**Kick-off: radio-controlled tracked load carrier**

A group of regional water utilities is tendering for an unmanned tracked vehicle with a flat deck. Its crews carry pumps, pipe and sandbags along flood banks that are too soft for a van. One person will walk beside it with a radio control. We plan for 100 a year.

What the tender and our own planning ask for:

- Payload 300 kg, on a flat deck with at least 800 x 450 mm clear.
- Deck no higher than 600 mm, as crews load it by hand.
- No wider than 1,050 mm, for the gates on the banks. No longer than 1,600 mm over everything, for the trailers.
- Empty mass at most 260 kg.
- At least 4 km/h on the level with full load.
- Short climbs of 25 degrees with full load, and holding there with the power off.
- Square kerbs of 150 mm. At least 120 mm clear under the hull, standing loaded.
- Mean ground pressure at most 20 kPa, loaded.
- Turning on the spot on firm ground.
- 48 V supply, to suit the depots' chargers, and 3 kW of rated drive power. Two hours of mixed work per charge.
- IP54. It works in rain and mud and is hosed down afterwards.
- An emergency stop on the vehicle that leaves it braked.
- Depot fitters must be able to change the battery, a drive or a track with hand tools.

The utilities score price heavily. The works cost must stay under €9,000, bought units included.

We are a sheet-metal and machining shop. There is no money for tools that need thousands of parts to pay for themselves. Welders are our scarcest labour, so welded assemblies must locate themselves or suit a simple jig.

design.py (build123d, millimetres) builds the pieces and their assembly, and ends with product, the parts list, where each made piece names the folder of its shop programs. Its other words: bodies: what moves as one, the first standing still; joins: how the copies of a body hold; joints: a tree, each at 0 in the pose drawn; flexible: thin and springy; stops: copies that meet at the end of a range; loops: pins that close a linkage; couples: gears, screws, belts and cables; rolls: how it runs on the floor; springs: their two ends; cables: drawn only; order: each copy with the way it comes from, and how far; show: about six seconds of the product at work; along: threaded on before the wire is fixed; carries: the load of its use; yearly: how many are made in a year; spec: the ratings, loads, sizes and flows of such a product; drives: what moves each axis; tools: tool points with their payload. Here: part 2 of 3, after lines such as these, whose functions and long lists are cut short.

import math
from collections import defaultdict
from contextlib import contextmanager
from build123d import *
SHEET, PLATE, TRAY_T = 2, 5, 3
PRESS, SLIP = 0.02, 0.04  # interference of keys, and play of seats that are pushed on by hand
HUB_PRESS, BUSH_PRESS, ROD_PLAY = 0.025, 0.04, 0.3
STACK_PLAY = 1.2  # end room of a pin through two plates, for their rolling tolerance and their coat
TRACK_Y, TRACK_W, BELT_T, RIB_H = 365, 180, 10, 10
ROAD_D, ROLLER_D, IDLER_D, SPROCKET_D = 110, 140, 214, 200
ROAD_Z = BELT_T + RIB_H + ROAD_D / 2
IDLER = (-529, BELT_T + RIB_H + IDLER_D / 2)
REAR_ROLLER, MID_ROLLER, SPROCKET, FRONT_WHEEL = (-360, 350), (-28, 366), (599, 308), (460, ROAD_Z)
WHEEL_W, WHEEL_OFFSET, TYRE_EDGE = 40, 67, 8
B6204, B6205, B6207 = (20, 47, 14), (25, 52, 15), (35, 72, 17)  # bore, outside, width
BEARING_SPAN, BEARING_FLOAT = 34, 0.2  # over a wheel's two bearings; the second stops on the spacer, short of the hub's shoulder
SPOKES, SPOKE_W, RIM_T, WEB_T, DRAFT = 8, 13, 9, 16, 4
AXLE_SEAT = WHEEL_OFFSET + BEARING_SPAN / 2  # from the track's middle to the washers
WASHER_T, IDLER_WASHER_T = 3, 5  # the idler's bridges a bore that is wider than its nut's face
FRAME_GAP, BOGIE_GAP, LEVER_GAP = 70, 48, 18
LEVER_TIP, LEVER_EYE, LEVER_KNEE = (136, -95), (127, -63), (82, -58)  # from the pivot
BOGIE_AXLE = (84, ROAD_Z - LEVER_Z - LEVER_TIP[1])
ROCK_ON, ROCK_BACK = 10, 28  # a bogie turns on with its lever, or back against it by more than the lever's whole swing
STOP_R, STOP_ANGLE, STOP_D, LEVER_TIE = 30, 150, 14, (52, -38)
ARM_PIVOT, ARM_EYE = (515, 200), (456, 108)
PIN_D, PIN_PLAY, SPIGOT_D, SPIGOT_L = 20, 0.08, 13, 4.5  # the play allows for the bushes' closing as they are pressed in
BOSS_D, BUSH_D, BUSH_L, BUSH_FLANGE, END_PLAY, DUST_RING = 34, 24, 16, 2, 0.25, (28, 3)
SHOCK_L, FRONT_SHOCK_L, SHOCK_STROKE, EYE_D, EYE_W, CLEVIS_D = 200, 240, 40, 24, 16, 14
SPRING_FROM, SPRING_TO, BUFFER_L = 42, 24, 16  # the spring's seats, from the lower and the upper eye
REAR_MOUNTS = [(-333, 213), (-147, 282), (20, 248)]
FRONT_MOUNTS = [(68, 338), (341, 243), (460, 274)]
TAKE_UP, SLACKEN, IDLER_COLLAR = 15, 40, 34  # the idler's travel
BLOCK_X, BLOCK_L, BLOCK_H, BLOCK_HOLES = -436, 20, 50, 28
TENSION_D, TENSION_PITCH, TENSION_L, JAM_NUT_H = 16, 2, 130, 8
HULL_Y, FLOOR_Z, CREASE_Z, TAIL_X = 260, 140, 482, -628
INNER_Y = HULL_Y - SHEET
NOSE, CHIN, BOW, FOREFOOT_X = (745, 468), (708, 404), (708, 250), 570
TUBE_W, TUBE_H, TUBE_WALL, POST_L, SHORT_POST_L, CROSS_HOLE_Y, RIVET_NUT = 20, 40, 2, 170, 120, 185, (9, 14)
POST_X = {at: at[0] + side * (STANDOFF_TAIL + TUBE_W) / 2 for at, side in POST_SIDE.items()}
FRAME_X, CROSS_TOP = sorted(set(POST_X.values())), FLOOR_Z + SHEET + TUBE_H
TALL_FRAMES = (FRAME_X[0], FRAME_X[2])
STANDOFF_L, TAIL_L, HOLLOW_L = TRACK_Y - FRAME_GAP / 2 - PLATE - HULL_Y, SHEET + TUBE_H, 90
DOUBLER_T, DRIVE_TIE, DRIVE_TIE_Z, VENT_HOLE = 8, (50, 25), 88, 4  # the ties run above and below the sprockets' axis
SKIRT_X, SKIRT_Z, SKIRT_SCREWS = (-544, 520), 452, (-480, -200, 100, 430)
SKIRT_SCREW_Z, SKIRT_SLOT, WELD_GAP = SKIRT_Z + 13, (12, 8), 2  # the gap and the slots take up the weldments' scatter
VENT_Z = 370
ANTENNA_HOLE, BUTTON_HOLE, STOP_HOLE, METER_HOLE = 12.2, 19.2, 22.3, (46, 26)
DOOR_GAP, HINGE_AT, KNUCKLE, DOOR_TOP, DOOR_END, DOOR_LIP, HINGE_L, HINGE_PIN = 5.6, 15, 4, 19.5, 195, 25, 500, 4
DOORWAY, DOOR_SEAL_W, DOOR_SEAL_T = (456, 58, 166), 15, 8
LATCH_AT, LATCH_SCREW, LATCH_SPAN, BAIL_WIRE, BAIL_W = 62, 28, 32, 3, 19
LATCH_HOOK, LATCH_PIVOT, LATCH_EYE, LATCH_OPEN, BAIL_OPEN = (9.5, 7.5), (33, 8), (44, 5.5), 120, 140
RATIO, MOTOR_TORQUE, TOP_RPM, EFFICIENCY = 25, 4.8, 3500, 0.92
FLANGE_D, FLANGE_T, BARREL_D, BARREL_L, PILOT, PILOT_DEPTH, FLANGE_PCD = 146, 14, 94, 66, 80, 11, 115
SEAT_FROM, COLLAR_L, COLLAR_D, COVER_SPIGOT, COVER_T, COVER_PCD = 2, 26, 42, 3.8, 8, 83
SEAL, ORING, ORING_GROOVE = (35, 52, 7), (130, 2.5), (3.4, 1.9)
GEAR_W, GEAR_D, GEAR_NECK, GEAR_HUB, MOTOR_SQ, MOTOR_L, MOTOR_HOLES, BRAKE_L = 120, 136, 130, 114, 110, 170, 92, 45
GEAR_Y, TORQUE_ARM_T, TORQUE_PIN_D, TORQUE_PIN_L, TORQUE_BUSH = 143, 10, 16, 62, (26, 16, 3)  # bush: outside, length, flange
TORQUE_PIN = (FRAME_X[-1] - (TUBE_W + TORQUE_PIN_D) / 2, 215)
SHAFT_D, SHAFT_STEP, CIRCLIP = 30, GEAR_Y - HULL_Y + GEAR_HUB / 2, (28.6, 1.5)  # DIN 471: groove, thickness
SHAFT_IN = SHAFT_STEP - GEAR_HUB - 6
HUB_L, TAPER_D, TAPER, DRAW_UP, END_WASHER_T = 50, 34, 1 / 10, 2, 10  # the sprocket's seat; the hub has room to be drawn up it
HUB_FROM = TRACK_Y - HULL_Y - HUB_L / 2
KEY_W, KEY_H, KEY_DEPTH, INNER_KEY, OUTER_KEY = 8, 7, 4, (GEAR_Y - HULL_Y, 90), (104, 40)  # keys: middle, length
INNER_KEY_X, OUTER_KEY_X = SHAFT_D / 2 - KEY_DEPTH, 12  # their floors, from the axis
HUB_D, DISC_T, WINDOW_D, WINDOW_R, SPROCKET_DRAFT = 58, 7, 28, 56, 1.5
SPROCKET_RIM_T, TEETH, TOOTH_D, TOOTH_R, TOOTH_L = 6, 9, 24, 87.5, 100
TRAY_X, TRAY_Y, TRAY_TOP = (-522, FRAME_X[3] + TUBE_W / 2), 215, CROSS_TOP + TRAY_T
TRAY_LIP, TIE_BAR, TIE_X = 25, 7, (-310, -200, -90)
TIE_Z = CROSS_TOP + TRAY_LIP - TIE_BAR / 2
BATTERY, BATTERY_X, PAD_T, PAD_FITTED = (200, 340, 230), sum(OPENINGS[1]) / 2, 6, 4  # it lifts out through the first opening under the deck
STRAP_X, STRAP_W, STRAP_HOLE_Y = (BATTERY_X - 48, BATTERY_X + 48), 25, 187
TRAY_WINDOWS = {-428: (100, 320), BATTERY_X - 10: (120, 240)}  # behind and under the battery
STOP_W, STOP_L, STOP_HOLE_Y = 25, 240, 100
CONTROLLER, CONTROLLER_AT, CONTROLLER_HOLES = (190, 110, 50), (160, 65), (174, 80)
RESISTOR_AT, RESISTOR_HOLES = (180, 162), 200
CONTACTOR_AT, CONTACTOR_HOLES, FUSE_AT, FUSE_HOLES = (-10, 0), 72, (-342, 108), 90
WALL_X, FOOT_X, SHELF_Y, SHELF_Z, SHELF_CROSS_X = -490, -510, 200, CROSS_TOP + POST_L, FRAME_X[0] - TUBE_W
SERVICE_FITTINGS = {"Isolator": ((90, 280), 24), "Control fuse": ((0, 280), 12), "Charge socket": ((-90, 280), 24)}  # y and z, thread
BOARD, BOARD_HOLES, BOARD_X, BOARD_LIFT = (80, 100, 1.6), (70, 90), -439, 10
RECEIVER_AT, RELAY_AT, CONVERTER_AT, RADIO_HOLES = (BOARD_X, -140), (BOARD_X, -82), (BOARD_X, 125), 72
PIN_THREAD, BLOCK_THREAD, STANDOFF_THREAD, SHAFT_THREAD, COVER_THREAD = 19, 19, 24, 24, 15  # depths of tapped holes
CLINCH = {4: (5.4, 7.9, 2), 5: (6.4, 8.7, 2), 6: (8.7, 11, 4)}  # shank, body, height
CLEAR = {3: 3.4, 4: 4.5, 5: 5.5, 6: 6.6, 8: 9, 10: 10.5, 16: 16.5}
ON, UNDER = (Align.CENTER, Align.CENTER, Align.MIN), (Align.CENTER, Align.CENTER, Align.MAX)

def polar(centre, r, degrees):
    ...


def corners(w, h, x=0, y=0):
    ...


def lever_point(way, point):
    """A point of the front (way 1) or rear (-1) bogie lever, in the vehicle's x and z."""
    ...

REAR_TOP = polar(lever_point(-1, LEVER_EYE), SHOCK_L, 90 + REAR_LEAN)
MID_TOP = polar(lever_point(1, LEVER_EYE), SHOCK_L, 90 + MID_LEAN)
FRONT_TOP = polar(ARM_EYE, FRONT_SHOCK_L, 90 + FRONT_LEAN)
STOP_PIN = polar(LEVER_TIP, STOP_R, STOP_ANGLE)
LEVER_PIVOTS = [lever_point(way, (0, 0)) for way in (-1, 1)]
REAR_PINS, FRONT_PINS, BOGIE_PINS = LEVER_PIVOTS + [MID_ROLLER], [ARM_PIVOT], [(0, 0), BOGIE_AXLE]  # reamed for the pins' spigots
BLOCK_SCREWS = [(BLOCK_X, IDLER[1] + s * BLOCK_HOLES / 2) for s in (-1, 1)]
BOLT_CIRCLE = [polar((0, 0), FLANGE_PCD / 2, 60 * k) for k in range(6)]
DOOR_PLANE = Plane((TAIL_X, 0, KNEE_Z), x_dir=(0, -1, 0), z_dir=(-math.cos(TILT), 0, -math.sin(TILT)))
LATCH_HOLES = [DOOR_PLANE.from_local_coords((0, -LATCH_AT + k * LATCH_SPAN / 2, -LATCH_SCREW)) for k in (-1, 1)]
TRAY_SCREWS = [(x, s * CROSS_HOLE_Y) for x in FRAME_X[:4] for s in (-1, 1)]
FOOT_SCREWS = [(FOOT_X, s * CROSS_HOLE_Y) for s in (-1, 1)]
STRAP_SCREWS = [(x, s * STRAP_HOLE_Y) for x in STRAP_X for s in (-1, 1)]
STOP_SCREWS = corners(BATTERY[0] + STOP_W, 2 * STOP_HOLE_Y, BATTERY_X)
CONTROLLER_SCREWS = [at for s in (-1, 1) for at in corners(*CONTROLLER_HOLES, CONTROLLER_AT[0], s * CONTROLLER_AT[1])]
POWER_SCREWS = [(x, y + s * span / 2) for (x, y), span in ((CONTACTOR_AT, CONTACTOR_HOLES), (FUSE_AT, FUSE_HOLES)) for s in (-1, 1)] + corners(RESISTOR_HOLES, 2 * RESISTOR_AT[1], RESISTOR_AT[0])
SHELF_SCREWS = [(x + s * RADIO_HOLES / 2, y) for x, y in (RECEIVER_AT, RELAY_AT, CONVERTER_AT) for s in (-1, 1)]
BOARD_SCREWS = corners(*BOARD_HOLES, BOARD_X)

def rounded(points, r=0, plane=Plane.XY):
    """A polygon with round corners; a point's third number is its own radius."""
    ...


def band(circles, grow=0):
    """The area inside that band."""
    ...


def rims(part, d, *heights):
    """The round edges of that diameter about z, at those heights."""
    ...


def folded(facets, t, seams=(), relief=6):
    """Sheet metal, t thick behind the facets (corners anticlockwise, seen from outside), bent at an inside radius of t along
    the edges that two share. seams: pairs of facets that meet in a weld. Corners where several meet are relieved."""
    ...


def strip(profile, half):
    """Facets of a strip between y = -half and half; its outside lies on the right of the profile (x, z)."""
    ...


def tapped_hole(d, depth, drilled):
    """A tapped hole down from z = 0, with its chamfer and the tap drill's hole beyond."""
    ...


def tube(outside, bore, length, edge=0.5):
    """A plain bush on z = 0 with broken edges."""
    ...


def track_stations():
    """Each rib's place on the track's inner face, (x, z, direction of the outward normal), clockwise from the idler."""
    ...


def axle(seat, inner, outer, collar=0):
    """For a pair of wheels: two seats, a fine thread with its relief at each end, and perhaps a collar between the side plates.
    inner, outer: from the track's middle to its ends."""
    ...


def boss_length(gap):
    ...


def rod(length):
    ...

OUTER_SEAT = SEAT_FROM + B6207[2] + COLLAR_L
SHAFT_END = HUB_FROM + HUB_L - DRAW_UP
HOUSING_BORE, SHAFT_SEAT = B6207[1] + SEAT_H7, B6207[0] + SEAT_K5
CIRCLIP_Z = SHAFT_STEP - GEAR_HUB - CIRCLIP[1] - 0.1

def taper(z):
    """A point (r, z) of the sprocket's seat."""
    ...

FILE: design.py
def make_seal_cover():
    """Its spigot holds the outer bearing; the seal is pressed in from outside."""
    with BuildPart() as p:
        Cylinder((B6207[1] - SLIP) / 2, COVER_SPIGOT, align=UNDER)
        Cylinder(BARREL_D / 2, COVER_T, align=ON)
        with Locations((0, 0, COVER_T)):
            CounterBoreHole(22, SEAL[1] / 2, SEAL[2])
        with Locations((0, 0, -COVER_SPIGOT)):
            Cylinder(B6207[1] / 2 - 5, 2, align=ON, mode=Mode.SUBTRACT)
        chamfer(rims(p, B6207[1] - SLIP, -COVER_SPIGOT) + rims(p, BARREL_D, COVER_T) + rims(p, SEAL[1], COVER_T), 0.6)
        with PolarLocations(COVER_PCD / 2, 4, 45):
            Hole(CLEAR[5] / 2)
    return p.part


def make_output_shaft():
    """Only its two bearings locate it; the gearmotor rides on its inner end, between a shoulder and a circlip."""
    cone = HUB_FROM - DRAW_UP
    with BuildPart() as p:
        for d, a, b in ((SHAFT_D - SLIP, SHAFT_IN, SHAFT_STEP), (SHAFT_SEAT, SHAFT_STEP, cone - 1), (COLLAR_D, OUTER_SEAT - COLLAR_L, OUTER_SEAT)):
            with Locations((0, 0, a)):
                Cylinder(d / 2, b - a, align=ON)
        revolve(rounded([(0, cone - 1), (SHAFT_SEAT / 2, cone - 1), taper(cone), taper(SHAFT_END - 0.8), (taper(SHAFT_END)[0] - 0.8, SHAFT_END), (0, SHAFT_END)], plane=Plane.XZ), Axis.Z)
        chamfer(rims(p, SHAFT_D - SLIP, SHAFT_IN) + rims(p, SHAFT_SEAT, SHAFT_STEP), 0.8)
        with Locations((0, 0, CIRCLIP_Z)):
            Cylinder(SHAFT_D, CIRCLIP[1] + 0.1, align=ON, mode=Mode.SUBTRACT)
            Cylinder(CIRCLIP[0] / 2, CIRCLIP[1] + 0.1, align=ON)
        for floor, (middle, length) in ((INNER_KEY_X, INNER_KEY), (OUTER_KEY_X, OUTER_KEY)):
            with BuildSketch(Plane.YZ.offset(floor)):
                with Locations((0, middle)):
                    SlotOverall(length, KEY_W - PRESS, rotation=90)
            extrude(amount=KEY_H, mode=Mode.SUBTRACT)
        revolve(Pos(Z=SHAFT_END) * tapped_hole(10, SHAFT_THREAD, SHAFT_THREAD + 5), Axis.Z, mode=Mode.SUBTRACT)
    return p.part


def keyway_top(floor):
    return floor + KEY_H + 0.3


def keyway(floor):
    """In a hub, over a key whose floor lies that far from the axis."""
    return rounded([(0, -KEY_W / 2), (keyway_top(floor), -KEY_W / 2), (keyway_top(floor), KEY_W / 2), (0, KEY_W / 2)])


def sprocket_casting(stock=0):
    """About its middle plane: hub, disc, a rim as wide as a wheel that runs between the rows of lugs, and nine cross bars
    whose ends drive the lugs and carry the belt beside the rim. stock lies on the hub's faces."""
    lean, hub, face, side, tip = math.tan(math.radians(SPROCKET_DRAFT)), HUB_L / 2 + stock, DISC_T / 2, WHEEL_W / 2, TOOTH_L / 2
    rim = SPROCKET_D / 2 - SPROCKET_RIM_T
    wheel = [(0, hub), (HUB_D / 2 - hub * lean, hub), (HUB_D / 2 - face * lean, face, 4), (rim - side * lean, face, 3), (rim, side, 1.5), (SPROCKET_D / 2 - side * lean, side, 2.5)]
    bar = [(0, tip), (TOOTH_D / 2 - tip * lean, tip, 3), (TOOTH_D / 2 - face * lean, face, 3), (TOOTH_D / 2 + 3, face)]
    with BuildPart() as tooth:
        with Locations((TOOTH_R, 0)):
            add(revolve(rounded(bar + [(x, -z, *r) for x, z, *r in bar[::-1]], plane=Plane.XZ), Axis.Z, mode=Mode.PRIVATE))
        with BuildSketch():
            Circle(SPROCKET_D)
            Circle(SPROCKET_D / 2 - 1, mode=Mode.SUBTRACT)
        extrude(amount=face + 4, both=True, mode=Mode.SUBTRACT)  # the bar's root fillet ends inside the rim
    with BuildPart() as p:
        revolve(rounded(wheel + [(SPROCKET_D / 2, 0)] + [(x, -z, *r) for x, z, *r in wheel[::-1]], plane=Plane.XZ), Axis.Z)
        with PolarLocations(0, TEETH):
            add(tooth.part)
        with BuildSketch() as windows:
            with PolarLocations(WINDOW_R, TEETH, 180 / TEETH):
                Circle(WINDOW_D / 2)
        for way in (-1, 1):
            extrude(windows.sketch, amount=face, dir=(0, 0, way), taper=-DRAFT, mode=Mode.SUBTRACT)
    return p.part


def make_sprocket():
    """The end bolt draws it up the taper, which carries the torque; the key clocks it."""
    half, large, small = HUB_L / 2, taper(HUB_FROM)[0], taper(HUB_FROM + HUB_L)[0]
    with BuildPart() as p:
        add(sprocket_casting())
        revolve(rounded([(0, -half), (large + 0.6, -half), (taper(HUB_FROM + 0.6)[0], 0.6 - half), (small, half), (0, half)], plane=Plane.XZ), Axis.Z, mode=Mode.SUBTRACT)
        extrude(keyway(OUTER_KEY_X), amount=half, both=True, mode=Mode.SUBTRACT)
    return p.part


def make_end_washer():
    return tube(44, CLEAR[10], END_WASHER_T, 0)


def make_torque_arm():
    """About the sprocket's axis. It is screwed to the gearbox, and holds it against turning by a soft bush on a pin of the hull."""
    eye = (TORQUE_PIN[0] - SPROCKET[0], TORQUE_PIN[1] - SPROCKET[1])
    with BuildPart() as p:
        Cylinder(GEAR_D / 2 + 2, TORQUE_ARM_T, align=ON)
        extrude(band([(0, 0, 30), (*eye, 22)]), amount=TORQUE_ARM_T)
        for holes, d in (([(0, 0)], PILOT + 10), (BOLT_CIRCLE, CLEAR[8]), ([eye], TORQUE_BUSH[0])):
            with Locations(*holes):
                Hole(d / 2)
    return p.part


def make_torque_pin():
    with BuildPart() as p:
        Cylinder(TORQUE_PIN_D / 2, TORQUE_PIN_L, align=ON)
    return p.part


# The gearbox stands about its output axis (z), with its input towards -x

def make_gearbox_case():
    with BuildPart() as p:
        Cylinder(GEAR_D / 2, GEAR_W)
        fillet(p.edges().filter_by(GeomType.CIRCLE), 3)
        with BuildSketch(Plane.YZ.offset(-GEAR_NECK)):
            RectangleRounded(MOTOR_SQ, MOTOR_SQ, 8)
        extrude(amount=16)
        with BuildSketch(Plane.YZ.offset(-GEAR_NECK)):
            RectangleRounded(76, 76, 14)
        extrude(amount=GEAR_NECK)
        Cylinder(56, 82, mode=Mode.SUBTRACT)
        for s in (-1, 1):
            with Locations(Plane((0, 0, s * GEAR_W / 2), x_dir=(1, 0, 0), z_dir=(0, 0, s))):
                CounterBoreHole(22.55, PILOT / 2, 5, 20)
                with PolarLocations(FLANGE_PCD / 2, 6):
                    Hole(4, 17)
        with Locations(Plane((-GEAR_NECK, 0, 0), x_dir=(0, 1, 0), z_dir=(-1, 0, 0))):
            CounterBoreHole(16.05, 47.5, 5, 90)
    return p.part


def make_gearbox_output():
    with BuildPart() as p:
        Cylinder(22.5, GEAR_HUB)
        with Locations((0, 0, -16)):
            Cylinder(54, 14, align=UNDER)
        Hole(SHAFT_D / 2)
        chamfer(rims(p, SHAFT_D, GEAR_HUB / 2), 1)
        extrude(keyway(INNER_KEY_X), amount=GEAR_W, both=True, mode=Mode.SUBTRACT)
    return p.part


def make_gearbox_input():
    """Along z from the motor's flange: the pinion on the motor's shaft. The stages and their teeth are left out"""
    bore = 9.5
    with BuildPart() as p:
        revolve(rounded([(bore, 6), (16, 6), (16, 70), (15, 70), (15, GEAR_NECK - 26), (0, GEAR_NECK - 26), (0, 46), (bore, 46)], plane=Plane.XZ), Axis.Z)
    return p.part


# The motor's shaft points along z from its flange, and its terminal box along x

def make_motor_stator():
    with BuildPart() as p:
        with BuildSketch() as frame:
            Rectangle(MOTOR_SQ, MOTOR_SQ)
            chamfer(frame.vertices(), 30)
        extrude(amount=-MOTOR_L)
        with BuildSketch():
            RectangleRounded(MOTOR_SQ, MOTOR_SQ, 8)
        extrude(amount=-12)
        Cylinder(47.48, 4, align=ON)
        with Locations((MOTOR_SQ / 2 + 12, 0, 40 - MOTOR_L)):
            Box(24, 48, 56)
        with Locations((0, 0, -MOTOR_L / 2)):
            Cylinder(31, MOTOR_L - 44, mode=Mode.SUBTRACT)
        Hole(9.55)
        with Locations(*[(*at, -12) for at in corners(MOTOR_HOLES, MOTOR_HOLES)]):
            Cylinder(6.5, 8, align=UNDER)
    return p.part


def make_motor_rotor():
    with BuildPart() as p:
        with Locations((0, 0, 42)):
            Cylinder(9.5, 42 + MOTOR_L + BRAKE_L + 16, align=UNDER)
        with Locations((0, 0, -MOTOR_L / 2)):
            Cylinder(30.5, MOTOR_L - 45)
        with Locations((0, 0, -MOTOR_L - 12)):
            Cylinder(38, 6)
    return p.part


def make_motor_brake():
    with BuildPart() as p:
        Cylinder(51, BRAKE_L, align=UNDER)
        chamfer(rims(p, 102, -BRAKE_L), 3)
        with Locations((0, 0, -12)):
            Cylinder(39, 6.4, mode=Mode.SUBTRACT)
        with Locations((54, 0, -28)):
            Box(12, 18, 16)
        Hole(10)
    return p.part


def make_motor_encoder():
    with BuildPart() as p:
        Cylinder(34, 26, align=UNDER)
        fillet(rims(p, 68, -26), 4)
        with Locations((37, 0, -12)):
            Box(12, 16, 14)
        Hole(10, 18)
    return p.part


# ---------------------------------------------------------------- Trays and electrics

def make_floor_tray():
    """Carries battery, controllers, brake resistors, contactor and fuse, and spreads their heat"""
    (a, b), y, z = TRAY_X, TRAY_Y, CROSS_TOP
    with BuildPart() as p:
        add(folded([[(a, -y, z), (a, y, z), (b, y, z), (b, -y, z)], [(b, y, z), (a, y, z), (a, y, z + TRAY_LIP), (b, y, z + TRAY_LIP)], [(a, -y, z), (b, -y, z), (b, -y, z + TRAY_LIP), (a, -y, z + TRAY_LIP)]], TRAY_T))
        for holes, d in ((TRAY_SCREWS, CLEAR[6]), (STRAP_SCREWS + STOP_SCREWS + FOOT_SCREWS, CLINCH[6][0]), (CONTROLLER_SCREWS + POWER_SCREWS, CLINCH[4][0])):
            with Locations(*[(*at, TRAY_TOP) for at in holes]):
                Hole(d / 2, TRAY_T)
        with BuildSketch(Plane.XY.offset(z)):
            for x, size in TRAY_WINDOWS.items():
                with Locations((x, 0)):
                    RectangleRounded(*size, 20)
        extrude(amount=TRAY_T, mode=Mode.SUBTRACT)
        with BuildSketch(Plane.XZ):
            with Locations(*[(x, TIE_Z - TIE_BAR / 2 - 2) for x in TIE_X]):
                SlotOverall(14, 4)  # for cable ties
        extrude(amount=y, both=True, mode=Mode.SUBTRACT)
    return p.part


def make_service_panel():
    """An upright panel behind the door, with a foot and a shelf"""
    top, foot = SHELF_Z + TRAY_T, TRAY_TOP + TRAY_T
    with BuildPart() as p:
        add(folded(strip([(SHELF_CROSS_X + TUBE_W / 2, top), (WALL_X, top), (WALL_X, foot), (TRAY_X[0], foot)], SHELF_Y), TRAY_T))
        for holes, d in (([(SHELF_CROSS_X, s * CROSS_HOLE_Y) for s in (-1, 1)], CLEAR[6]), (SHELF_SCREWS, CLINCH[4][0]), (BOARD_SCREWS, 4.2)):
            with Locations(*[(*at, top) for at in holes]):
                Hole(d / 2, TRAY_T)
        with Locations(*[(*at, foot) for at in FOOT_SCREWS]):
            Hole(CLEAR[6] / 2, TRAY_T)
        for at, d in SERVICE_FITTINGS.values():
            with Locations(Plane((WALL_X, *at), z_dir=(-1, 0, 0))):
                Hole(d / 2 + 0.1, TRAY_T)
    return p.part


def make_battery_stop():
    """An angle with its heel along y, against the battery's side"""
    with BuildPart() as p:
        extrude(rounded([(0, 0), (STOP_W, 0), (STOP_W, 3), (3, 3), (3, STOP_W), (0, STOP_W)], plane=Plane.XZ), amount=STOP_L / 2, both=True)
        with Locations(*[(STOP_W / 2, s * STOP_HOLE_Y) for s in (-1, 1)]):
            Hole(CLEAR[6] / 2)
    return p.part


def make_battery_strap():
    """It lies along x here, and across the hull when fitted"""
    side, top, toe = BATTERY[1] / 2 + 1 + SHEET, PAD_FITTED + BATTERY[2] + SHEET, STRAP_HOLE_Y + 10
    with BuildPart() as p:
        add(folded(strip([(toe, SHEET), (side + 1, SHEET), (side + 1, top), (-side - 1, top), (-side - 1, SHEET), (-toe, SHEET)], STRAP_W / 2), SHEET))
        with Locations((-STRAP_HOLE_Y, 0), (STRAP_HOLE_Y, 0)):
            Hole(CLEAR[6] / 2)
    return p.part


def make_battery_pad():
    """Under a strap, which squeezes it by a third"""
    with BuildPart() as p:
        with BuildSketch():
            RectangleRounded(STRAP_W, BATTERY[1] - 10, 3)
        extrude(amount=PAD_T)
    return p.part


def make_control_board():
    with BuildPart() as p:
        with BuildSketch():
            Rectangle(*BOARD[:2])
            with Locations(*corners(*BOARD_HOLES)):
                Circle(1.6, mode=Mode.SUBTRACT)
        extrude(amount=BOARD[2])
    return p.part


def boxed(size, foot, holes, studs=(), stud=(6, 12)):
    """A bought unit's case on a foot with M4 holes, and the terminals on its top."""
    with BuildPart() as p:
        Box(*size, align=ON)
        fillet(p.edges().filter_by(Axis.Z), 5)
        if foot:
            Box(*foot, 3, align=ON)
            with Locations(*[(x, y, 3) for x, y in holes]):
                Hole(CLEAR[4] / 2, 3)
        for x, y in studs:
            with Locations((x, y, size[2])):
                Cylinder(stud[0], stud[1] / 2, align=ON)
                Cylinder(stud[0] / 2, stud[1], align=ON)
    return p.part


BATTERY_POLES = {"plus": (0, 140), "minus": (0, 100), "charge": (0, -140)}
CONTROLLER_POLES = {"plus": (-62, -22), "minus": (-62, 22), "U": (62, -30), "V": (62, 0), "W": (62, 30), "brake": (15, -30), "encoder": (15, 30),
                    "resistor": (38, 0), "CAN": (-18, 0), "enable": (-40, 0), "stop": (-4, -18)}


def make_battery():
    with BuildPart() as p:
        add(boxed(BATTERY, None, [], BATTERY_POLES.values(), (10, 16)))
        with BuildSketch(Plane.YZ):
            with Locations((0, BATTERY[2])):
                RectangleRounded(134, 84, 16)
                RectangleRounded(110, 60, 6, mode=Mode.SUBTRACT)
        extrude(amount=10, both=True)  # its handle
    return p.part


def make_controller():
    length, width, height = CONTROLLER
    with BuildPart() as p:
        add(boxed((length - 32, width, height), (length, width), corners(*CONTROLLER_HOLES), CONTROLLER_POLES.values()))
        with Locations(*[(0, s * width / 2, z) for s in (-1, 1) for z in range(10, height - 4, 8)]):
            Box(length - 50, 10, 4, mode=Mode.SUBTRACT)
    return p.part


def make_brake_resistor():
    return boxed((RESISTOR_HOLES - 14, 60, 30), (RESISTOR_HOLES + 14, 40), [(s * RESISTOR_HOLES / 2, 0) for s in (-1, 1)], [(18, 0)], (5, 8))


def make_contactor():
    return boxed((54, 54, 60), (30, CONTACTOR_HOLES + 14), [(0, s * CONTACTOR_HOLES / 2) for s in (-1, 1)], [(0, -14), (0, 14)], (8, 14))


def make_fuse_holder():
    return boxed((FUSE_HOLES - 14, 34, 26), (FUSE_HOLES + 14, 26), [(s * FUSE_HOLES / 2, 0) for s in (-1, 1)], [(-25, 0), (25, 0)], (8, 14))


def make_converter():
    return boxed((RADIO_HOLES - 14, 74, 32), (RADIO_HOLES + 14, 40), [(s * RADIO_HOLES / 2, 0) for s in (-1, 1)], [(0, -24), (0, 0), (0, 24)], (5, 8))


RELAY_POLES = {"supply": (20, 7), "button": (-20, 7), "delayed": (0, 7), "instant": (20, -7)}


def make_safety_relay():
    return boxed((RADIO_HOLES - 14, 32, 32), (RADIO_HOLES + 14, 24), [(s * RADIO_HOLES / 2, 0) for s in (-1, 1)], RELAY_POLES.values(), (4, 8))


def make_receiver():
    return boxed((RADIO_HOLES - 14, 50, 18), (RADIO_HOLES + 14, 30), [(s * RADIO_HOLES / 2, 0) for s in (-1, 1)], [(-16, -12), (-16, 12), (14, 0)], (4, 8))


def fitting(outside, thread, depth):
    """A panel fitting that bears on z = 0: its outline (r, z) in front, and its threaded barrel behind."""
    with BuildPart() as p:
        revolve(rounded([(0, -depth), (thread / 2, -depth), (thread / 2, 0), *outside, (0, outside[-1][1])], plane=Plane.XZ), Axis.Z)
    return p.part


def make_antenna():
    return fitting([(7.5, 0), (7.5, 6), (6, 8), (6, 26), (3.5, 44), (3, 132, 2)], 12, 14)


def make_key_switch():
    with BuildPart() as p:
        add(fitting([(12, 0), (12, 3), (9, 7)], 19, 30))
        with Locations((0, 0, 6)):
            Box(3, 14, 12, align=ON)
    return p.part


def make_start_button():
    return fitting([(11, 0), (11, 3), (8, 4), (8, 9, 2)], 19, 26)


def make_stop_button():
    """Its head stands clear above the hatch's edge, also when pressed."""
    return fitting([(15, 0), (15, 8), (10, 10), (10, 22), (15, 22), (15, 32, 5)], 22, 36)


def make_breather():
    return fitting([(8.5, 0), (8.5, 7, 2)], 12, 10)


def make_control_fuse():
    return fitting([(8, 0), (8, 3), (6.5, 3), (6.5, 12, 1)], 12, 30)


def make_isolator():
    with BuildPart() as p:
        add(fitting([(24, 0), (24, 10), (16, 14)], 24, 45))
        with Locations((0, 0, 13)):
            Box(44, 12, 18, align=ON)
    return p.part


def make_charge_socket():
    return fitting([(17, 0), (17, 4), (14, 4), (14, 18, 3)], 24, 28)


def make_meter():
    with BuildPart() as p:
        Box(METER_HOLE[0] + 4, METER_HOLE[1] + 4, 2.5, align=ON)
        Box(METER_HOLE[0] - 0.4, METER_HOLE[1] - 0.4, 18, align=UNDER)
        for s in (-1, 1):
            extrude(rounded([(s * (METER_HOLE[0] / 2 - 1), -SHEET), (s * (METER_HOLE[0] / 2 + 0.5), -SHEET), (s * (METER_HOLE[0] / 2 - 1), -12)], plane=Plane.XZ), amount=4, both=True)
    return p.part


# ---------------------------------------------------------------- Standard parts; every screw and nut is fitted with threadlocker, which is not drawn

def make_screw(kind, d, length, flange=0):
    """kind: button (ISO 7380; with a flange of that diameter, ISO 7380-2), cap (ISO 4762), sunk (ISO 10642) or hex (ISO 4017)."""
    head, high, key = {"button": {3: (5.7, 1.65, 2), 4: (7.6, 2.2, 2.5), 5: (9.5, 2.75, 3), 6: (10.5, 3.3, 4), 8: (14, 4.4, 5), 10: (17.5, 5.5, 6)}, "cap": {5: (8.5, 5, 4), 8: (13, 8, 6)}, "sunk": {5: (11.2, 0, 3)}, "hex": {10: (16, 6.4, 0), 16: (24, 10, 0)}}[kind][d]
    r = head / 2
    top = {"button": [(d / 2, 0), (r, 0), (r, high / 6), (0.8 * r, 0.65 * high), (0.42 * r, high)], "cap": [(d / 2, 0), (r, 0), (r, 0.9 * high), (0.9 * r, high)], "sunk": [(d / 2, d / 2 - r), (r, 0)], "hex": [(d / 2, 0)]}[kind]
    with BuildPart() as p:
        revolve(rounded([(0, -length), (0.4 * d, -length), (d / 2, 0.1 * d - length), *top, (0, top[-1][1])], plane=Plane.XZ), Axis.Z)
        if flange:
            Cylinder(flange / 2, d / 5, align=ON)
        with BuildSketch(Plane.XY.offset(high)):
            RegularPolygon((key or head) / 2, 6, major_radius=False)
        extrude(amount=-0.35 * d if key else -high, mode=Mode.SUBTRACT if key else Mode.ADD)
    return p.part


def make_nut(d, flats, high):
    with BuildPart() as p:
        with BuildSketch():
            RegularPolygon(flats / 2, 6, major_radius=False)
        extrude(amount=high)
        Hole(d / 2)
    return p.part


def make_clinch_nut(d):
    shank, body, high = CLINCH[d]
    with BuildPart() as p:
        Cylinder(body / 2, high, align=ON)
        Cylinder(shank / 2, 0.9, align=UNDER)
        Hole(d / 2)
    return p.part


def make_rivet_nut():
    """Flush with z = 0. The bulge that setting raises under the wall is left out"""
    with BuildPart() as p:
        Cylinder(RIVET_NUT[0] / 2, RIVET_NUT[1], align=UNDER)
        Hole(3)
    return p.part


def make_cable_tie():
    """Through a slot in the tray's lip and round the cables; x points from the lip's outer face towards them."""
    with BuildPart() as p:
        with BuildSketch(Plane.XZ):
            for wall, mode in ((1, Mode.ADD), (0, Mode.SUBTRACT)):
                with Locations((TRAY_T + 6, 0)):
                    Circle(5.8 + wall, mode=mode)
                    Rectangle(TRAY_T + 6 + wall, TIE_BAR + 2 * wall, align=(Align.MAX, Align.CENTER), mode=mode)
        extrude(amount=1.8, both=True)
    return p.part


def make_inner_ring(bearing):
    bore, _, width = bearing
    with BuildPart() as p:
        add(tube(bore + 8.6, bore, width, 0))
        add(Pos(Z=width / 2 - 2.5) * tube(bore + 9, bore + 6, 5, 0), mode=Mode.SUBTRACT)  # raceway
    return p.part


def make_outer_ring(bearing):
    """With its two seals."""
    bore, outside, width = bearing
    with BuildPart() as p:
        add(tube(outside, bore + 9.2, width, 0))
        add(Pos(Z=width / 2 - 2.2) * tube(bore + 10, bore + 6.6, 4.4, 0))
        with Locations((0, 0, 0), (0, 0, width)):
            Cylinder(outside / 2 - 4, 1, mode=Mode.SUBTRACT)
    return p.part


def make_bush():
    with BuildPart() as p:
        Cylinder((BUSH_D + BUSH_PRESS) / 2, BUSH_L - BUSH_FLANGE, align=UNDER)
        Cylinder(DUST_RING[0] / 2, BUSH_FLANGE, align=ON)
        Hole(PIN_D / 2)
        chamfer(rims(p, BUSH_D + BUSH_PRESS, BUSH_FLANGE - BUSH_L) + rims(p, PIN_D, BUSH_FLANGE), 0.5)
    return p.part


def make_torque_bush():
    """Its flange bears on z = 0. It is soft, and tight both in its eye and on its pin."""
    outside, length, flange = TORQUE_BUSH
    with BuildPart() as p:
        Cylinder(outside / 2 + 0.2, length - flange, align=UNDER)
        Cylinder(outside / 2 + 3, flange, align=ON)
        Hole(TORQUE_PIN_D / 2 - 0.1)
        chamfer(rims(p, TORQUE_PIN_D - 0.2, flange) + rims(p, outside + 0.4, flange - length), 1.5)
    return p.part


def make_grease_nipple():
    with BuildPart() as p:
        revolve(rounded([(0, -5.5), (3, -5.5), (3, 3), (2.2, 4.5), (2.2, 6), (3.25, 7.5), (1.8, 9.5), (0, 9.5)], plane=Plane.XZ), Axis.Z)
        with BuildSketch():
            RegularPolygon(3.5, 6, major_radius=False)
        extrude(amount=3)
    return p.part


def make_skirt_shim():
    """A horseshoe round its screw, open towards x."""
    with BuildPart() as p:
        with BuildSketch():
            RectangleRounded(20, 24, 2)
            with Locations((7, 0)):
                SlotOverall(14 + CLEAR[6], CLEAR[6], mode=Mode.SUBTRACT)
        extrude(amount=WELD_GAP)
    return p.part


def make_circlip():
    groove, thickness = CIRCLIP
    with BuildPart() as p:
        with BuildSketch():
            with Locations((0.8, 0)):
                Circle(groove / 2 + 2.7)
            with Locations((-groove / 2 - 2.5, -3.5), (-groove / 2 - 2.5, 3.5)):
                Circle(2.5)
                Circle(1, mode=Mode.SUBTRACT)
            Circle(groove / 2, mode=Mode.SUBTRACT)
            Rectangle(groove, 2.4, align=(Align.MAX, Align.CENTER), mode=Mode.SUBTRACT)
        extrude(amount=thickness)
    return p.part


def make_e_clip():
    with BuildPart() as p:
        add(tube(23, 12, 1.3, 0))
        extrude(rounded([(0, -5.2), (4, -5.2), (12, -6), (12, 6), (4, 5.2), (0, 5.2)]), amount=1.3, mode=Mode.SUBTRACT)
    return p.part


def make_key(width, high, length):
    """Along z, standing out towards x."""
    with BuildPart() as p:
        with BuildSketch(Plane.YZ):
            SlotOverall(length, width, rotation=90)
        extrude(amount=high)
    return p.part


def make_shaft_seal():
    bore, outside, width = SEAL
    with BuildPart() as p:
        revolve(rounded([(outside / 2, 0), (outside / 2, width), (bore / 2, width), (bore / 2, width - 1), (bore / 2 + 1, width - 2.5), (bore / 2, 2), (bore / 2 + 2, 1), (bore / 2 + 3, width - 2), (outside / 2 - 2, width - 2), (outside / 2 - 2, 0)], plane=Plane.XZ), Axis.Z)
    return p.part


def make_o_ring(bore, cord):
    with BuildPart() as p:
        Torus((bore + cord) / 2, cord / 2)
    return p.part


# ---------------------------------------------------------------- Where each copy stands, what it moves with, and the order of assembly

SIDES = {"right": -1, "left": 1}
UP, DOWN, AHEAD, ASTERN = Vector(0, 0, 1), Vector(0, 0, -1), Vector(1, 0, 0), Vector(-1, 0, 0)
ACROSS = Vector(0, 1, 0)
places, bodies, benches = defaultdict(list), defaultdict(list, hull=[]), [[]]
joins, joints, stops, loops, couples, springs, drives, rolling = ([] for _ in range(8))


def spot(origin, z_dir=UP, x_dir=None):
    return Location(Plane(origin, x_dir=x_dir or (AHEAD if abs(Vector(z_dir).X) < 1e-6 else ACROSS), z_dir=z_dir))


def axis_of(at):
    return Plane(at).z_dir


def copy(piece, at, body="hull"):
    places[piece].append(at)
    bodies[body].append(f"{piece}-{len(places[piece])}")
    return bodies[body][-1]


def step(copies, way, travel):
    benches[-1].append({"put": copies, "from": way, "travel": travel})
    return copies


def fit(piece, at, way, travel, body="hull"):
    return step([copy(piece, at, body)], way, travel)[0]


def fit_all(piece, spots, travel, body="hull"):
    """Screws, nuts and the like, all put on along the first one's axis."""
    return step([copy(piece, at, body) for at in spots], axis_of(spots[0]), travel)


def join(first, others, how):
    joins.extend([first, other, how] for other in others)


def hinge(name, on, at, axis=ACROSS, **more):
    joints.append({"name": name, "type": "hinge", "on": on, "moves": name, "at": list(at), "axis": axis, **more})


def both(moves):
    return {f"{side} {joint}": value for side in SIDES for joint, value in moves.items()}


@contextmanager
def bench(name, way=None, travel=0, path=None):
    """What is fitted inside this is built aside, and then put on as one: straight, or along a path of moves from its place outward."""
    benches.append([])
    yield
    steps = benches.pop()
    benches[-1] += [{"group": name, "steps": steps}, {"put": ["@" + name], **({"path": path} if path else {"from": way, "travel": travel})}]


def clinch(sheet, d, spots):
    join(sheet, fit_all(f"Clinch nut M{d}", spots, 8), "press")


def fit_bearing(size, at, way, travel, inner, outer):
    return step([copy(f"Bearing {size} inner ring", at, inner), copy(f"Bearing {size} outer ring", at, outer)], way, travel)

def build_hull():
    """MIG welded in a jig, then powder coated."""
    floor = fit("Hull floor", Location(), UP, 10)
    wall = fit("Rear wall", Location(), ASTERN, 60)
    members = list(fit_all("Crossmember", [Pos(x, 0, CROSS_TOP - TUBE_H / 2) for x in FRAME_X], 400))
    join(floor, [wall, *members], "weld")
    sides, doublers, rear_posts = {}, [], []
    for side, s in SIDES.items():
        out = ACROSS * s
        with bench(f"{side} side", out, 70):
            sides[s] = fit("Hull side", spot((0, max(s * HULL_Y, s * INNER_Y), 0), -ACROSS), out, 10)
            doublers.append(fit("Doubler", spot((SPROCKET[0], s * INNER_Y, SPROCKET[1]), -out), -out, 10))
            posts = dict(zip(FRAME_X, step([copy("Post" if x in TALL_FRAMES else "Short post", Pos(x, s * (INNER_Y - TUBE_H / 2), CROSS_TOP)) for x in FRAME_X], -out, 10)))
            standoffs = fit_all("Standoff", [spot((x, s * HULL_Y, z), out) for x, z in POST_X], TAIL_L + 5)
            pin = fit("Torque pin", spot((TORQUE_PIN[0], s * INNER_Y, TORQUE_PIN[1]), -out), -out, 70)
            join(sides[s], [doublers[-1], *posts.values(), *standoffs, pin], "weld")  # the stand-offs all round, against water
            joins.extend([posts[x], bar, "weld"] for x, bar in zip([*POST_X.values(), FRAME_X[-1]], [*standoffs, pin]))  # along both sides
        join(sides[s], [floor, wall, *members], "weld")
        joins.extend([member, post, "weld"] for member, post in zip(members, posts.values()))
        rear_posts.append(posts[FRAME_X[0]])
    for s in (-1, 1):
        join(fit("Drive tie", Pos(SPROCKET[0], 0, SPROCKET[1] + s * DRIVE_TIE_Z), UP, 300), doublers, "weld")
    top = fit("Crossmember", Pos(SHELF_CROSS_X, 0, SHELF_Z - TUBE_H / 2), UP, 180)  # closes the frame that carries the idlers
    join(top, [*sides.values(), *rear_posts], "weld")
    for member, (x, z) in zip(members[:4] + [top], [(x, CROSS_TOP) for x in FRAME_X[:4]] + [(SHELF_CROSS_X, SHELF_Z)]):
        join(member, fit_all("Rivet nut", [Pos(x, s * CROSS_HOLE_Y, z) for s in SIDES.values()], 20), "crimp")

    door, behind = DOOR_PLANE.location, DOOR_PLANE.z_dir
    pin = door * Pos(0, -HINGE_AT, KNUCKLE)
    latches = {s: spot(DOOR_PLANE.from_local_coords((-s * HULL_Y, -LATCH_AT, 0)), ACROSS * s, -behind) for s in SIDES.values()}
    # Each leaf is welded on before coating; the seal is stuck on afterwards, and then the door is hung by driving in the pin
    joins.append([wall, fixed := fit("Hinge fixed leaf", pin, behind, 20), "weld"])
    joins.append([wall, fit("Door seal", door * Pos(Z=(DOOR_GAP - DOOR_SEAL_T) / 2), behind, 20), "glue"])
    with bench("door panel", behind, 40):
        panel = fit("Door", door * Pos(Z=DOOR_GAP), behind, 20, "door")
        leaf = fit("Hinge door leaf", pin, -behind, 30, "door")
        join(panel, [leaf, *(fit("Latch keeper", at, axis_of(at), 10, "door") for at in latches.values())], "weld")
    joins.append([fixed, wire := fit("Hinge pin", pin, ACROSS, HINGE_L + 20), "press"])
    hinge("door", "hull", pin.position, range=[0, 110], holds_by=[wire, leaf], after=both({"latch": LATCH_OPEN, "bail": BAIL_OPEN}))
    for side, s in SIDES.items():
        out, at = ACROSS * s, latches[s]
        clinch(sides[s], 6, [spot((x, s * INNER_Y, SKIRT_SCREW_Z), -out) for x in SKIRT_SCREWS])
        clinch(sides[s], 4, [spot((hole.X, s * INNER_Y, hole.Z), -out) for hole in LATCH_HOLES])
        latch = [copy("Latch base", at), copy("Latch lever", at, f"{side} latch"), copy("Latch bail", at, f"{side} bail")]
        benches[-1].append({"put": latch, "path": [list(behind * 4), list(out * 30)]})
        fit_all("Screw M4x8", [spot((hole.X, s * (HULL_Y + 2), hole.Z), out) for hole in LATCH_HOLES], 12)
        pivot, eye = ((at * Pos(x, 0, z)).position for x, z in (LATCH_PIVOT, LATCH_EYE))
        hinge(f"{side} latch", "hull", pivot, -Plane(at).y_dir, range=[0, LATCH_OPEN], after={f"{side} bail": BAIL_OPEN})
        hinge(f"{side} bail", f"{side} latch", eye, Plane(at).y_dir, slack=True)
        stops.append({"joint": f"{side} latch", "at": 0, "between": latch[1::-1]})
    fit("Breather", spot((BOW[0], 0, VENT_Z), AHEAD), AHEAD, 20)
    fit("Panel nut M12", spot((BOW[0] - SHEET, 0, VENT_Z), ASTERN), ASTERN, 15)


def build_electrics():
    with bench("floor tray", path=[UP * 60, AHEAD * 180, UP * 340]):
        tray = fit("Floor tray", Location(), UP, 10)
        clinch(tray, 6, [spot((*at, CROSS_TOP), DOWN) for at in STRAP_SCREWS + STOP_SCREWS + FOOT_SCREWS])
        clinch(tray, 4, [spot((*at, CROSS_TOP), DOWN) for at in CONTROLLER_SCREWS + POWER_SCREWS])
        for piece, (x, y) in (("Motor controller", CONTROLLER_AT), ("Brake resistor", RESISTOR_AT)):
            fit_all(piece, [Pos(x, s * y, TRAY_TOP) for s in SIDES.values()], 30)
        fit("Contactor", Pos(*CONTACTOR_AT, TRAY_TOP), UP, 70)
        fit("Fuse holder", Location((*FUSE_AT, TRAY_TOP), 90), UP, 30)
        fit_all("Screw M4x8", [Pos(*at, TRAY_TOP + 3) for at in CONTROLLER_SCREWS + POWER_SCREWS], 12)
        step([copy("Battery stop", spot((BATTERY_X + way * BATTERY[0] / 2, 0, TRAY_TOP), UP, AHEAD * way)) for way in (-1, 1)], UP, 60)
        fit_all("Screw M6x12", [Pos(*at, TRAY_TOP + 3) for at in STOP_SCREWS], 16)
    fit_all("Screw M6x20", [Pos(*at, TRAY_TOP) for at in TRAY_SCREWS], 24)
    with bench("service panel", UP, 330):
        panel = fit("Service panel", Location(), UP, 10)
        clinch(panel, 4, [spot((*at, SHELF_Z), DOWN) for at in SHELF_SCREWS])
        join(panel, step([copy("Board standoff", Pos(*at, SHELF_Z)) for at in BOARD_SCREWS], DOWN, 15), "press")
        fit("Control board", Pos(BOARD_X, 0, SHELF_Z + BOARD_LIFT), UP, 20)
        fit_all("Screw M3x6", [Pos(*at, SHELF_Z + BOARD_LIFT + BOARD[2]) for at in BOARD_SCREWS], 10)
        step([copy(piece, Pos(*at, SHELF_Z + TRAY_T)) for piece, at in (("Receiver", RECEIVER_AT), ("Safety relay", RELAY_AT), ("Converter", CONVERTER_AT))], UP, 20)
        fit_all("Screw M4x8", [Pos(*at, SHELF_Z + TRAY_T + 3) for at in SHELF_SCREWS], 12)
        step([copy(piece, spot((WALL_X, *at), ASTERN)) for piece, (at, _) in SERVICE_FITTINGS.items()], ASTERN, 50)
        step([copy(f"Panel nut M{d}", spot((WALL_X + TRAY_T, *at), AHEAD)) for at, d in SERVICE_FITTINGS.values()], AHEAD, 50)
    fit_all("Screw M6x20", [Pos(SHELF_CROSS_X, s * CROSS_HOLE_Y, SHELF_Z + TRAY_T) for s in (-1, 1)], 24)
    fit_all("Screw M6x12", [Pos(*at, TRAY_TOP + TRAY_T) for at in FOOT_SCREWS], 16)
    ties = [copy("Cable tie", spot((x, s * TRAY_Y, TIE_Z), UP, -ACROSS * s)) for x in TIE_X for s in SIDES.values()]
    benches[-1].append({"put": ties, "in_place": "tied"})
    join(tray, ties, "tie")


def fit_battery():
    """Through the shell's opening, as it is changed in service."""
    fit("Battery", Pos(BATTERY_X, 0, TRAY_TOP), UP, 360)
    with bench("battery straps", UP, 360):
        straps = fit_all("Battery strap", [Location((x, 0, TRAY_TOP), 90) for x in STRAP_X], 10)
        pads = step([copy("Battery pad", Pos(x, 0, TRAY_TOP + BATTERY[2] + PAD_FITTED - PAD_T)) for x in STRAP_X], DOWN, 240)
        joins.extend([strap, pad, "glue"] for strap, pad in zip(straps, pads))
    fit_all("Screw M6x12", [Pos(*at, TRAY_TOP + SHEET) for at in STRAP_SCREWS], 16)


MOTOR_X = SPROCKET[0] - GEAR_NECK


def build_drive(side, s):
    out, shaft, rotor = ACROSS * s, f"{side} sprocket", f"{side} rotor"
    # The cross bars stand midway between the track's lugs
    lug = next(angle for x, z, angle in track_stations() if math.dist((x, z), SPROCKET) < SPROCKET_D / 2 + 0.01)
    phase = polar((0, 0), 1, lug + 180 / TEETH)
    still = spot((SPROCKET[0], s * HULL_Y, SPROCKET[1]), out)
    turning = spot(still.position, out, (phase[0], 0, phase[1]))
    middle, face = Pos(Z=GEAR_Y - HULL_Y), GEAR_Y + GEAR_W / 2 + TORQUE_ARM_T
    motor = spot((MOTOR_X, s * GEAR_Y, SPROCKET[1]), AHEAD, UP)

    with bench(f"{side} output", out, 200):
        fit("Bearing housing", still, out, 10)
        with bench(f"{side} shaft", out, 260):
            axle_copy = fit("Output shaft", turning, out, 10, shaft)
            for z, way, travel in ((SEAT_FROM, -out, 210), (OUTER_SEAT, out, 90)):
                joins.append([axle_copy, fit_bearing(6207, still * Pos(Z=z), way, travel, shaft, "hull")[0], "press"])
            joins.append([axle_copy, fit("Gearbox key", turning * Pos(INNER_KEY_X, 0, INNER_KEY[0]), Plane(turning).x_dir, 10, shaft), "press"])
        with bench(f"{side} cover", out, 70):
            cover = fit("Seal cover", still * Pos(Z=BARREL_L), out, 10)
            joins.append([cover, fit("Shaft seal", still * Pos(Z=BARREL_L + COVER_T - SEAL[2]), out, 10), "press"])
        fit_all("Screw M5x20", [still * Pos(*polar((0, 0), COVER_PCD / 2, 45 + 90 * k), BARREL_L + COVER_T) for k in range(4)], 24)
        fit("Housing O-ring", still * Pos(Z=ORING_GROOVE[1] / 2), -out, 190)
    fit_all("Sealing washer", [still * Pos(*at, FLANGE_T) for at in BOLT_CIRCLE], 10)
    fit_all("Screw M8x25", [still * Pos(*at, FLANGE_T + 1) for at in BOLT_CIRCLE], 30)

    # The gearmotor slides on to the shaft from inside, and its torque arm on to the hull's pin; it floats on both, and so strains no bearing
    with bench(f"{side} gearmotor", path=[-out * GEAR_Y, ASTERN * 100, UP * 300]):
        _, output, pinion, stator, armature, *_ = step(
            [copy("Gearbox case", still * middle), copy("Gearbox output", turning * middle, shaft), copy("Gearbox input", motor, rotor), copy("Motor stator", motor),
             copy("Motor rotor", motor, rotor), copy("Motor brake", motor * Pos(Z=-MOTOR_L)), copy("Motor encoder", motor * Pos(Z=-MOTOR_L - BRAKE_L))], UP, 10)
        arm = fit("Torque arm", spot((SPROCKET[0], max(s * face, s * (face - TORQUE_ARM_T)), SPROCKET[1]), -ACROSS), out, 20)
        fit_all("Screw M8x25", [still * Pos(*at, face - HULL_Y) for at in BOLT_CIRCLE], 30)
        bush = fit("Torque bush", spot((TORQUE_PIN[0], s * face, TORQUE_PIN[1]), out), out, 20)
    join(bush, [arm, f"Torque pin-{len(places['Torque bush'])}"], "press")
    benches[-1].append({"put": [clip := copy("Circlip", turning * Pos(Z=CIRCLIP_Z), shaft)], "path": [-out * 30, ASTERN * 100, UP * 260]})
    joins.append([axle_copy, clip, "snap"])

    joins.append([axle_copy, fit("Sprocket key", turning * Pos(OUTER_KEY_X, 0, OUTER_KEY[0]), Plane(turning).x_dir, 10, shaft), "press"])
    sprocket = fit("Sprocket", turning * Pos(Z=HUB_FROM + HUB_L / 2), out, 80, shaft)
    for piece, z in (("End washer", 0), ("Bolt M10x30", END_WASHER_T)):
        fit(piece, turning * Pos(Z=HUB_FROM + HUB_L + z), out, 40, shaft)

    hinge(shaft, "hull", (SPROCKET[0], s * TRACK_Y, SPROCKET[1]))
    hinge(rotor, "hull", motor.position, AHEAD)
    couples.append({"follows": rotor, "drive": shaft, "ratio": RATIO * s, "between": [pinion, output], "unit": True})
    rated = round(MOTOR_TORQUE * RATIO * EFFICIENCY)
    drives.append({"joint": shaft, "by": [stator, armature], "rated": rated, "peak": 2 * rated, "speed": 6 * TOP_RPM / RATIO, "brake": True})
    return sprocket


def swing(pivot, eye, top):
    """Degrees that a lever rises until its shock has closed by the stroke."""
    arm, base = math.dist(pivot, eye), math.dist(pivot, top)
    between = lambda length: math.degrees(math.acos((arm ** 2 + base ** 2 - length ** 2) / (2 * arm * base)))
    return round(between(math.dist(eye, top)) - between(math.dist(eye, top) - SHOCK_STROKE), 1)


class RunningGear:
    """One side's plates, suspension and wheels. u counts outward from the track's middle."""

    def __init__(self, side, s):
        self.side, self.s, self.out, self.tyres, self.pairs = side, s, ACROSS * s, {}, []

    def at(self, point, u=0, way=1):
        return spot((point[0], self.s * (TRACK_Y + u), point[1]), self.out * way)

    def plate(self, piece, point, gap, way, body="hull", flip=1):
        faces = [self.s * (TRACK_Y + way * u) for u in (gap / 2, gap / 2 + PLATE)]
        return fit(piece, spot((point[0], max(faces) if flip > 0 else min(faces), point[1]), -ACROSS * flip, AHEAD * flip), self.out * way, 90, body)

    def screws(self, piece, points, gap, way, body="hull"):
        """Holes and seats are masked when the plates are coated, so that every head and shoulder bears on steel."""
        fit_all(piece, [self.at(point, way * (gap / 2 + PLATE), way) for point in points], 24, body)

    def wheel(self, kind, name, on, point, way):
        """way: 1 the outer wheel of a pair, -1 the inner, 0 a central one."""
        name = f"{self.side} {name}" + {1: " outer", 0: "", -1: " inner"}[way]
        size, bearing, spacer = (6205, B6205, "Idler bearing spacer") if kind == "Idler" else (6204, B6204, "Bearing spacer")
        at, land = self.at(point, way * WHEEL_OFFSET), BEARING_SPAN / 2 - bearing[2]
        with bench(name, self.out * (way or 1), 70):
            hub, self.tyres[name] = [fit(f"{kind} {part}", at, self.out, 50, name) for part in ("hub", "tyre")]
            joins.append([self.tyres[name], hub, "overmould"])
            joins.append([hub, fit_bearing(size, at * Pos(Z=-BEARING_SPAN / 2), -self.out, 20, on, name)[1], "press"])
            fit(spacer, at * Pos(Z=-land), self.out, 30, on)
            joins.append([hub, fit_bearing(size, at * Pos(Z=land), self.out, 20, on, name)[1], "press"])
        hinge(name, on, at.position)

    def axle_end(self, way, kind, name, on, point, gap):
        washer, thickness = ("Idler washer", IDLER_WASHER_T) if kind == "Idler" else ("Axle washer", WASHER_T)
        nut = "Thin axle nut" if kind == "Road" and way < 0 else "Axle nut"
        fit(f"{kind} sleeve", self.at(point, way * (gap / 2 + PLATE), way), self.out * way, 80, on)
        self.wheel(kind, name, on, point, way)
        fit(washer, self.at(point, way * AXLE_SEAT, way), self.out * way, 20, on)
        fit(nut, self.at(point, way * (AXLE_SEAT + thickness), way), self.out * way, 20, on)

    def pair(self, *axle):
        """The inner wheel goes on now; the outer one waits for the track."""
        self.axle_end(-1, *axle)
        self.pairs.append(axle)

    def road_axle(self, point, body):
        fit("Axle spacer", self.at(point, -BOGIE_GAP / 2), DOWN, 40, body)
        fit("Road axle", self.at(point), self.out, 140, body)

    def central(self, kind, name, on, point, gap):
        pin, spacer = ("Wheel pin", "Centre spacer") if kind == "Road" else ("Roller pin", "Roller spacer")
        fit(pin, self.at(point), self.out, 20, on)
        fit(spacer, self.at(point, -gap / 2), self.out, 80, on)
        self.wheel(kind, name, on, point, 0)
        fit(spacer, self.at(point, BEARING_SPAN / 2), self.out, 30, on)

    def boss(self, piece, point, gap, body):
        return fit(piece, spot(self.at(point, -boss_length(gap) / 2).position, self.out, DOWN), self.out, 70, body)

    def bushes(self, boss, point, gap, body):
        """An O-ring round each flange shuts the gap to the plate; grease comes in between the bushes, and drives dirt out past the rings."""
        for way in (-1, 1):
            joins.append([boss, fit("Bush", self.at(point, way * boss_length(gap) / 2, way), self.out * way, 20, body), "press"])
            fit("Dust ring", self.at(point, way * (boss_length(gap) + gap) / 4, way), self.out * way, 10, body)
        fit("Grease nipple", spot(self.at(point).position + DOWN * (BOSS_D / 2 + 1), DOWN), DOWN, 20, body)

    def clevis(self, piece, point, gap, body):
        fit(piece, self.at(point, gap / 2 + PLATE), self.out, gap + 20, body)
        fit("E-clip", self.at(point, -gap / 2 - PLATE - STACK_PLAY - 0.02, -1), ASTERN, 25, body)

    def shock(self, lever, pivot, eye, top, way, pieces):
        name, rod = f"{lever} shock", f"{lever} shock rod"
        along = Vector(top[0] - eye[0], 0, top[1] - eye[1]).normalized()
        at = spot(self.at(eye).position, along, (along.Z, 0, -along.X))
        seat = at * Pos(Z=SPRING_FROM)
        body, piston, coil, buffer = step([copy(*each) for each in zip(pieces, (at, at, seat, seat), (name, rod, name, rod))], along, 60)
        hinge(lever, "hull", self.at(pivot).position, -ACROSS * way, range=[0, swing(pivot, eye, top)], holds_by="load")
        hinge(name, "hull", self.at(top).position)
        joints.append({"name": rod, "type": "slide", "on": name, "moves": rod, "at": at.position, "axis": along})
        loops.append({"between": [rod, lever], "at": at.position, "axis": ACROSS})
        stops.extend([{"joint": lever, "at": 0, "between": [piston, body]}, {"joint": lever, "at": swing(pivot, eye, top), "between": [buffer, body]}])
        springs.append({"copy": coil, "from": [rod, seat.position], "to": [name, (at * Pos(Z=math.dist(eye, top) - SPRING_TO)).position]})

    def bogie(self, end, way, top, stations):
        lever, bogie = f"{self.side} {end} lever", f"{self.side} {end} bogie"
        pivot, tip, eye, stop, tie = (lever_point(way, point) for point in ((0, 0), LEVER_TIP, LEVER_EYE, STOP_PIN, LEVER_TIE))
        paired, single = [(tip[0] + k * way * BOGIE_AXLE[0], ROAD_Z) for k in (-1, 1)]
        with bench(bogie + " unit", self.out, 200):
            plates = [self.plate("Lever plate", pivot, LEVER_GAP, -1, lever, way)]
            bosses = [self.boss("Pivot boss", pivot, FRAME_GAP, lever), self.boss("Bogie boss", tip, BOGIE_GAP, lever)]
            plates.append(self.plate("Lever plate", pivot, LEVER_GAP, 1, lever, way))
            rods = step([copy("Stop pin", self.at(stop), lever), copy("Lever tie", self.at(tie), lever)], self.out, 60)
            for welded in bosses + rods:
                join(welded, plates, "weld")
            self.bushes(bosses[0], pivot, FRAME_GAP, lever)
            self.bushes(bosses[1], tip, BOGIE_GAP, lever)
            self.shock(lever, pivot, eye, top, way, ("Shock body", "Shock rod", "Bogie spring", "Shock buffer"))
            self.clevis("Lever clevis", eye, LEVER_GAP, lever)
            fit("Bogie pin", self.at(tip), self.out, 60, bogie)
            self.plate("Bogie plate", tip, BOGIE_GAP, -1, bogie, way)
            self.central("Road", f"wheel {stations[1]}", bogie, single, BOGIE_GAP)
            outer = self.plate("Bogie plate", tip, BOGIE_GAP, 1, bogie, way)
            for face in (-1, 1):
                self.screws("Screw M8x16", [tip, single], BOGIE_GAP, face, bogie)
            self.road_axle(paired, bogie)
            self.pair("Road", f"wheel {stations[0]}", bogie, paired, BOGIE_GAP)
        hinge(bogie, lever, self.at(tip).position, ACROSS * way, range=[-ROCK_ON, ROCK_BACK], after={lever: swing(pivot, eye, top)})
        stops.extend({"joint": bogie, "at": angle, "between": [outer, rods[0]]} for angle in (-ROCK_ON, ROCK_BACK))

    def front_arm(self):
        """Its wheel is a corner of the track. The spring's preload, 220 N m at the arm, outweighs the laden wheel's load and the
        track's pull round it, so the arm stays down and the track taut; it yields only to blows."""
        arm = f"{self.side} front arm"
        with bench(arm + " unit", self.out, 200):
            plates = [self.plate("Arm plate", ARM_PIVOT, BOGIE_GAP, -1, arm)]
            boss = self.boss("Arm boss", ARM_PIVOT, FRAME_GAP, arm)
            plates.append(self.plate("Arm plate", ARM_PIVOT, BOGIE_GAP, 1, arm))
            join(boss, plates, "weld")
            self.bushes(boss, ARM_PIVOT, FRAME_GAP, arm)
            self.shock(arm, ARM_PIVOT, ARM_EYE, FRONT_TOP, -1, ("Front shock body", "Front shock rod", "Front spring", "Front shock buffer"))
            step([copy("Arm eye spacer", self.at(ARM_EYE, way * (EYE_W / 2 + 0.1), way), arm) for way in (-1, 1)], ASTERN, 40)
            self.clevis("Arm clevis", ARM_EYE, BOGIE_GAP, arm)
            self.road_axle(FRONT_WHEEL, arm)
            self.pair("Road", "wheel 5", arm, FRONT_WHEEL, BOGIE_GAP)

    def tensioner(self):
        """The screw locks itself, and thrusts on the block through two jammed nuts. The axle's nuts are slackened first, and then
        clamp the sleeves to the plates again; they are drawn tight throughout"""
        slider, screw = f"{self.side} idler slide", f"{self.side} tension screw"
        at = spot(self.at((BLOCK_X - BLOCK_L / 2, IDLER[1])).position, ASTERN, ACROSS)
        with bench(slider + " unit", self.out, 90):
            fit("Tension block", at * Pos(Z=-BLOCK_L / 2), AHEAD, 10)
            spindle = fit("Tension screw", at * spot((0, 0, -BLOCK_L - END_PLAY), DOWN), AHEAD, TENSION_L + 5, screw)
            for k in range(2):
                fit("Jam nut", at * Pos(Z=k * JAM_NUT_H), ASTERN, TENSION_L, screw)
            axle_copy = fit("Idler axle", self.at(IDLER), ASTERN, 60, slider)
        turn = 360 / TENSION_PITCH
        hinge(screw, "hull", at.position, ASTERN, range=[-TAKE_UP * turn, SLACKEN * turn])
        joints.append({"name": slider, "type": "slide", "on": "hull", "moves": slider, "at": self.at(IDLER).position, "axis": AHEAD})
        couples.append({"follows": slider, "drive": screw, "ratio": 1 / turn, "between": [axle_copy, spindle]})
        return slider, axle_copy

    def build(self):
        """The inner plates are hung on the stand-offs' pins, and the rest is built up on them."""
        tops = [REAR_TOP, MID_TOP, FRONT_TOP]
        with bench(f"{self.side} inner rear plate", self.out, 190):
            self.plate("Rear plate", (0, 0), FRAME_GAP, -1)
            fit_all("Pivot pin", [self.at(point) for point in LEVER_PIVOTS], 20)
            self.central("Roller", "middle roller", "hull", MID_ROLLER, FRAME_GAP)
            self.screws("Screw M8x16", REAR_PINS, FRAME_GAP, -1)
            slider, axle_copy = self.tensioner()
            self.screws("Screw M10x20", BLOCK_SCREWS, FRAME_GAP, -1)
            self.pair("Idler", "idler", slider, IDLER, FRAME_GAP)
            fit("Roller axle", self.at(REAR_ROLLER), self.out, 90)
            self.pair("Roller", "rear roller", "hull", REAR_ROLLER, FRAME_GAP)
        with bench(f"{self.side} inner front plate", self.out, 100):
            self.plate("Front plate", (0, 0), FRAME_GAP, -1)
            fit("Pivot pin", self.at(ARM_PIVOT), self.out, 20)
            self.screws("Screw M8x16", FRONT_PINS, FRAME_GAP, -1)
        fit_all("Frame spacer", [self.at(point, -FRAME_GAP / 2) for point in REAR_MOUNTS + FRONT_MOUNTS], 90)
        self.bogie("rear", -1, REAR_TOP, (2, 1))
        self.bogie("front", 1, MID_TOP, (3, 4))
        self.front_arm()
        rear, _ = [self.plate(piece, (0, 0), FRAME_GAP, 1) for piece in ("Rear plate", "Front plate")]
        self.screws("Screw M10x20", REAR_MOUNTS + FRONT_MOUNTS + BLOCK_SCREWS, FRAME_GAP, 1)
        self.screws("Screw M8x16", REAR_PINS + FRONT_PINS, FRAME_GAP, 1)
        step([copy("Top eye spacer", self.at(top, way * (EYE_W / 2 + 0.1), way)) for top in tops for way in (-1, 1)], UP, 60)
        for top in tops:
            self.clevis("Top clevis", top, FRAME_GAP, "hull")
        stops.extend({"joint": slider, "at": travel, "between": [axle_copy, rear]} for travel in (-TAKE_UP, SLACKEN))

    def fit_track(self, sprocket):
        """With the five outer wheels off and the idler slackened, the endless band has 67 to spare, and its inner lugs need 60 to pass
        the sprocket and the central wheels. It runs round with the wheels; here it is "wound" in place and stands still"""
        track = copy("Track", spot((0, self.s * TRACK_Y, 0), -ACROSS))
        benches[-1].append({"put": [track], "in_place": "wound"})
        for axle in self.pairs:
            self.axle_end(1, *axle)
        for name, tyre in self.tyres.items():
            couples.append({"follows": name, "drive": f"{self.side} sprocket", "between": [tyre, sprocket], "belt": track})
        rolling.append([f"{self.side} wheel 1", self.tyres[f"{self.side} wheel 1"]])
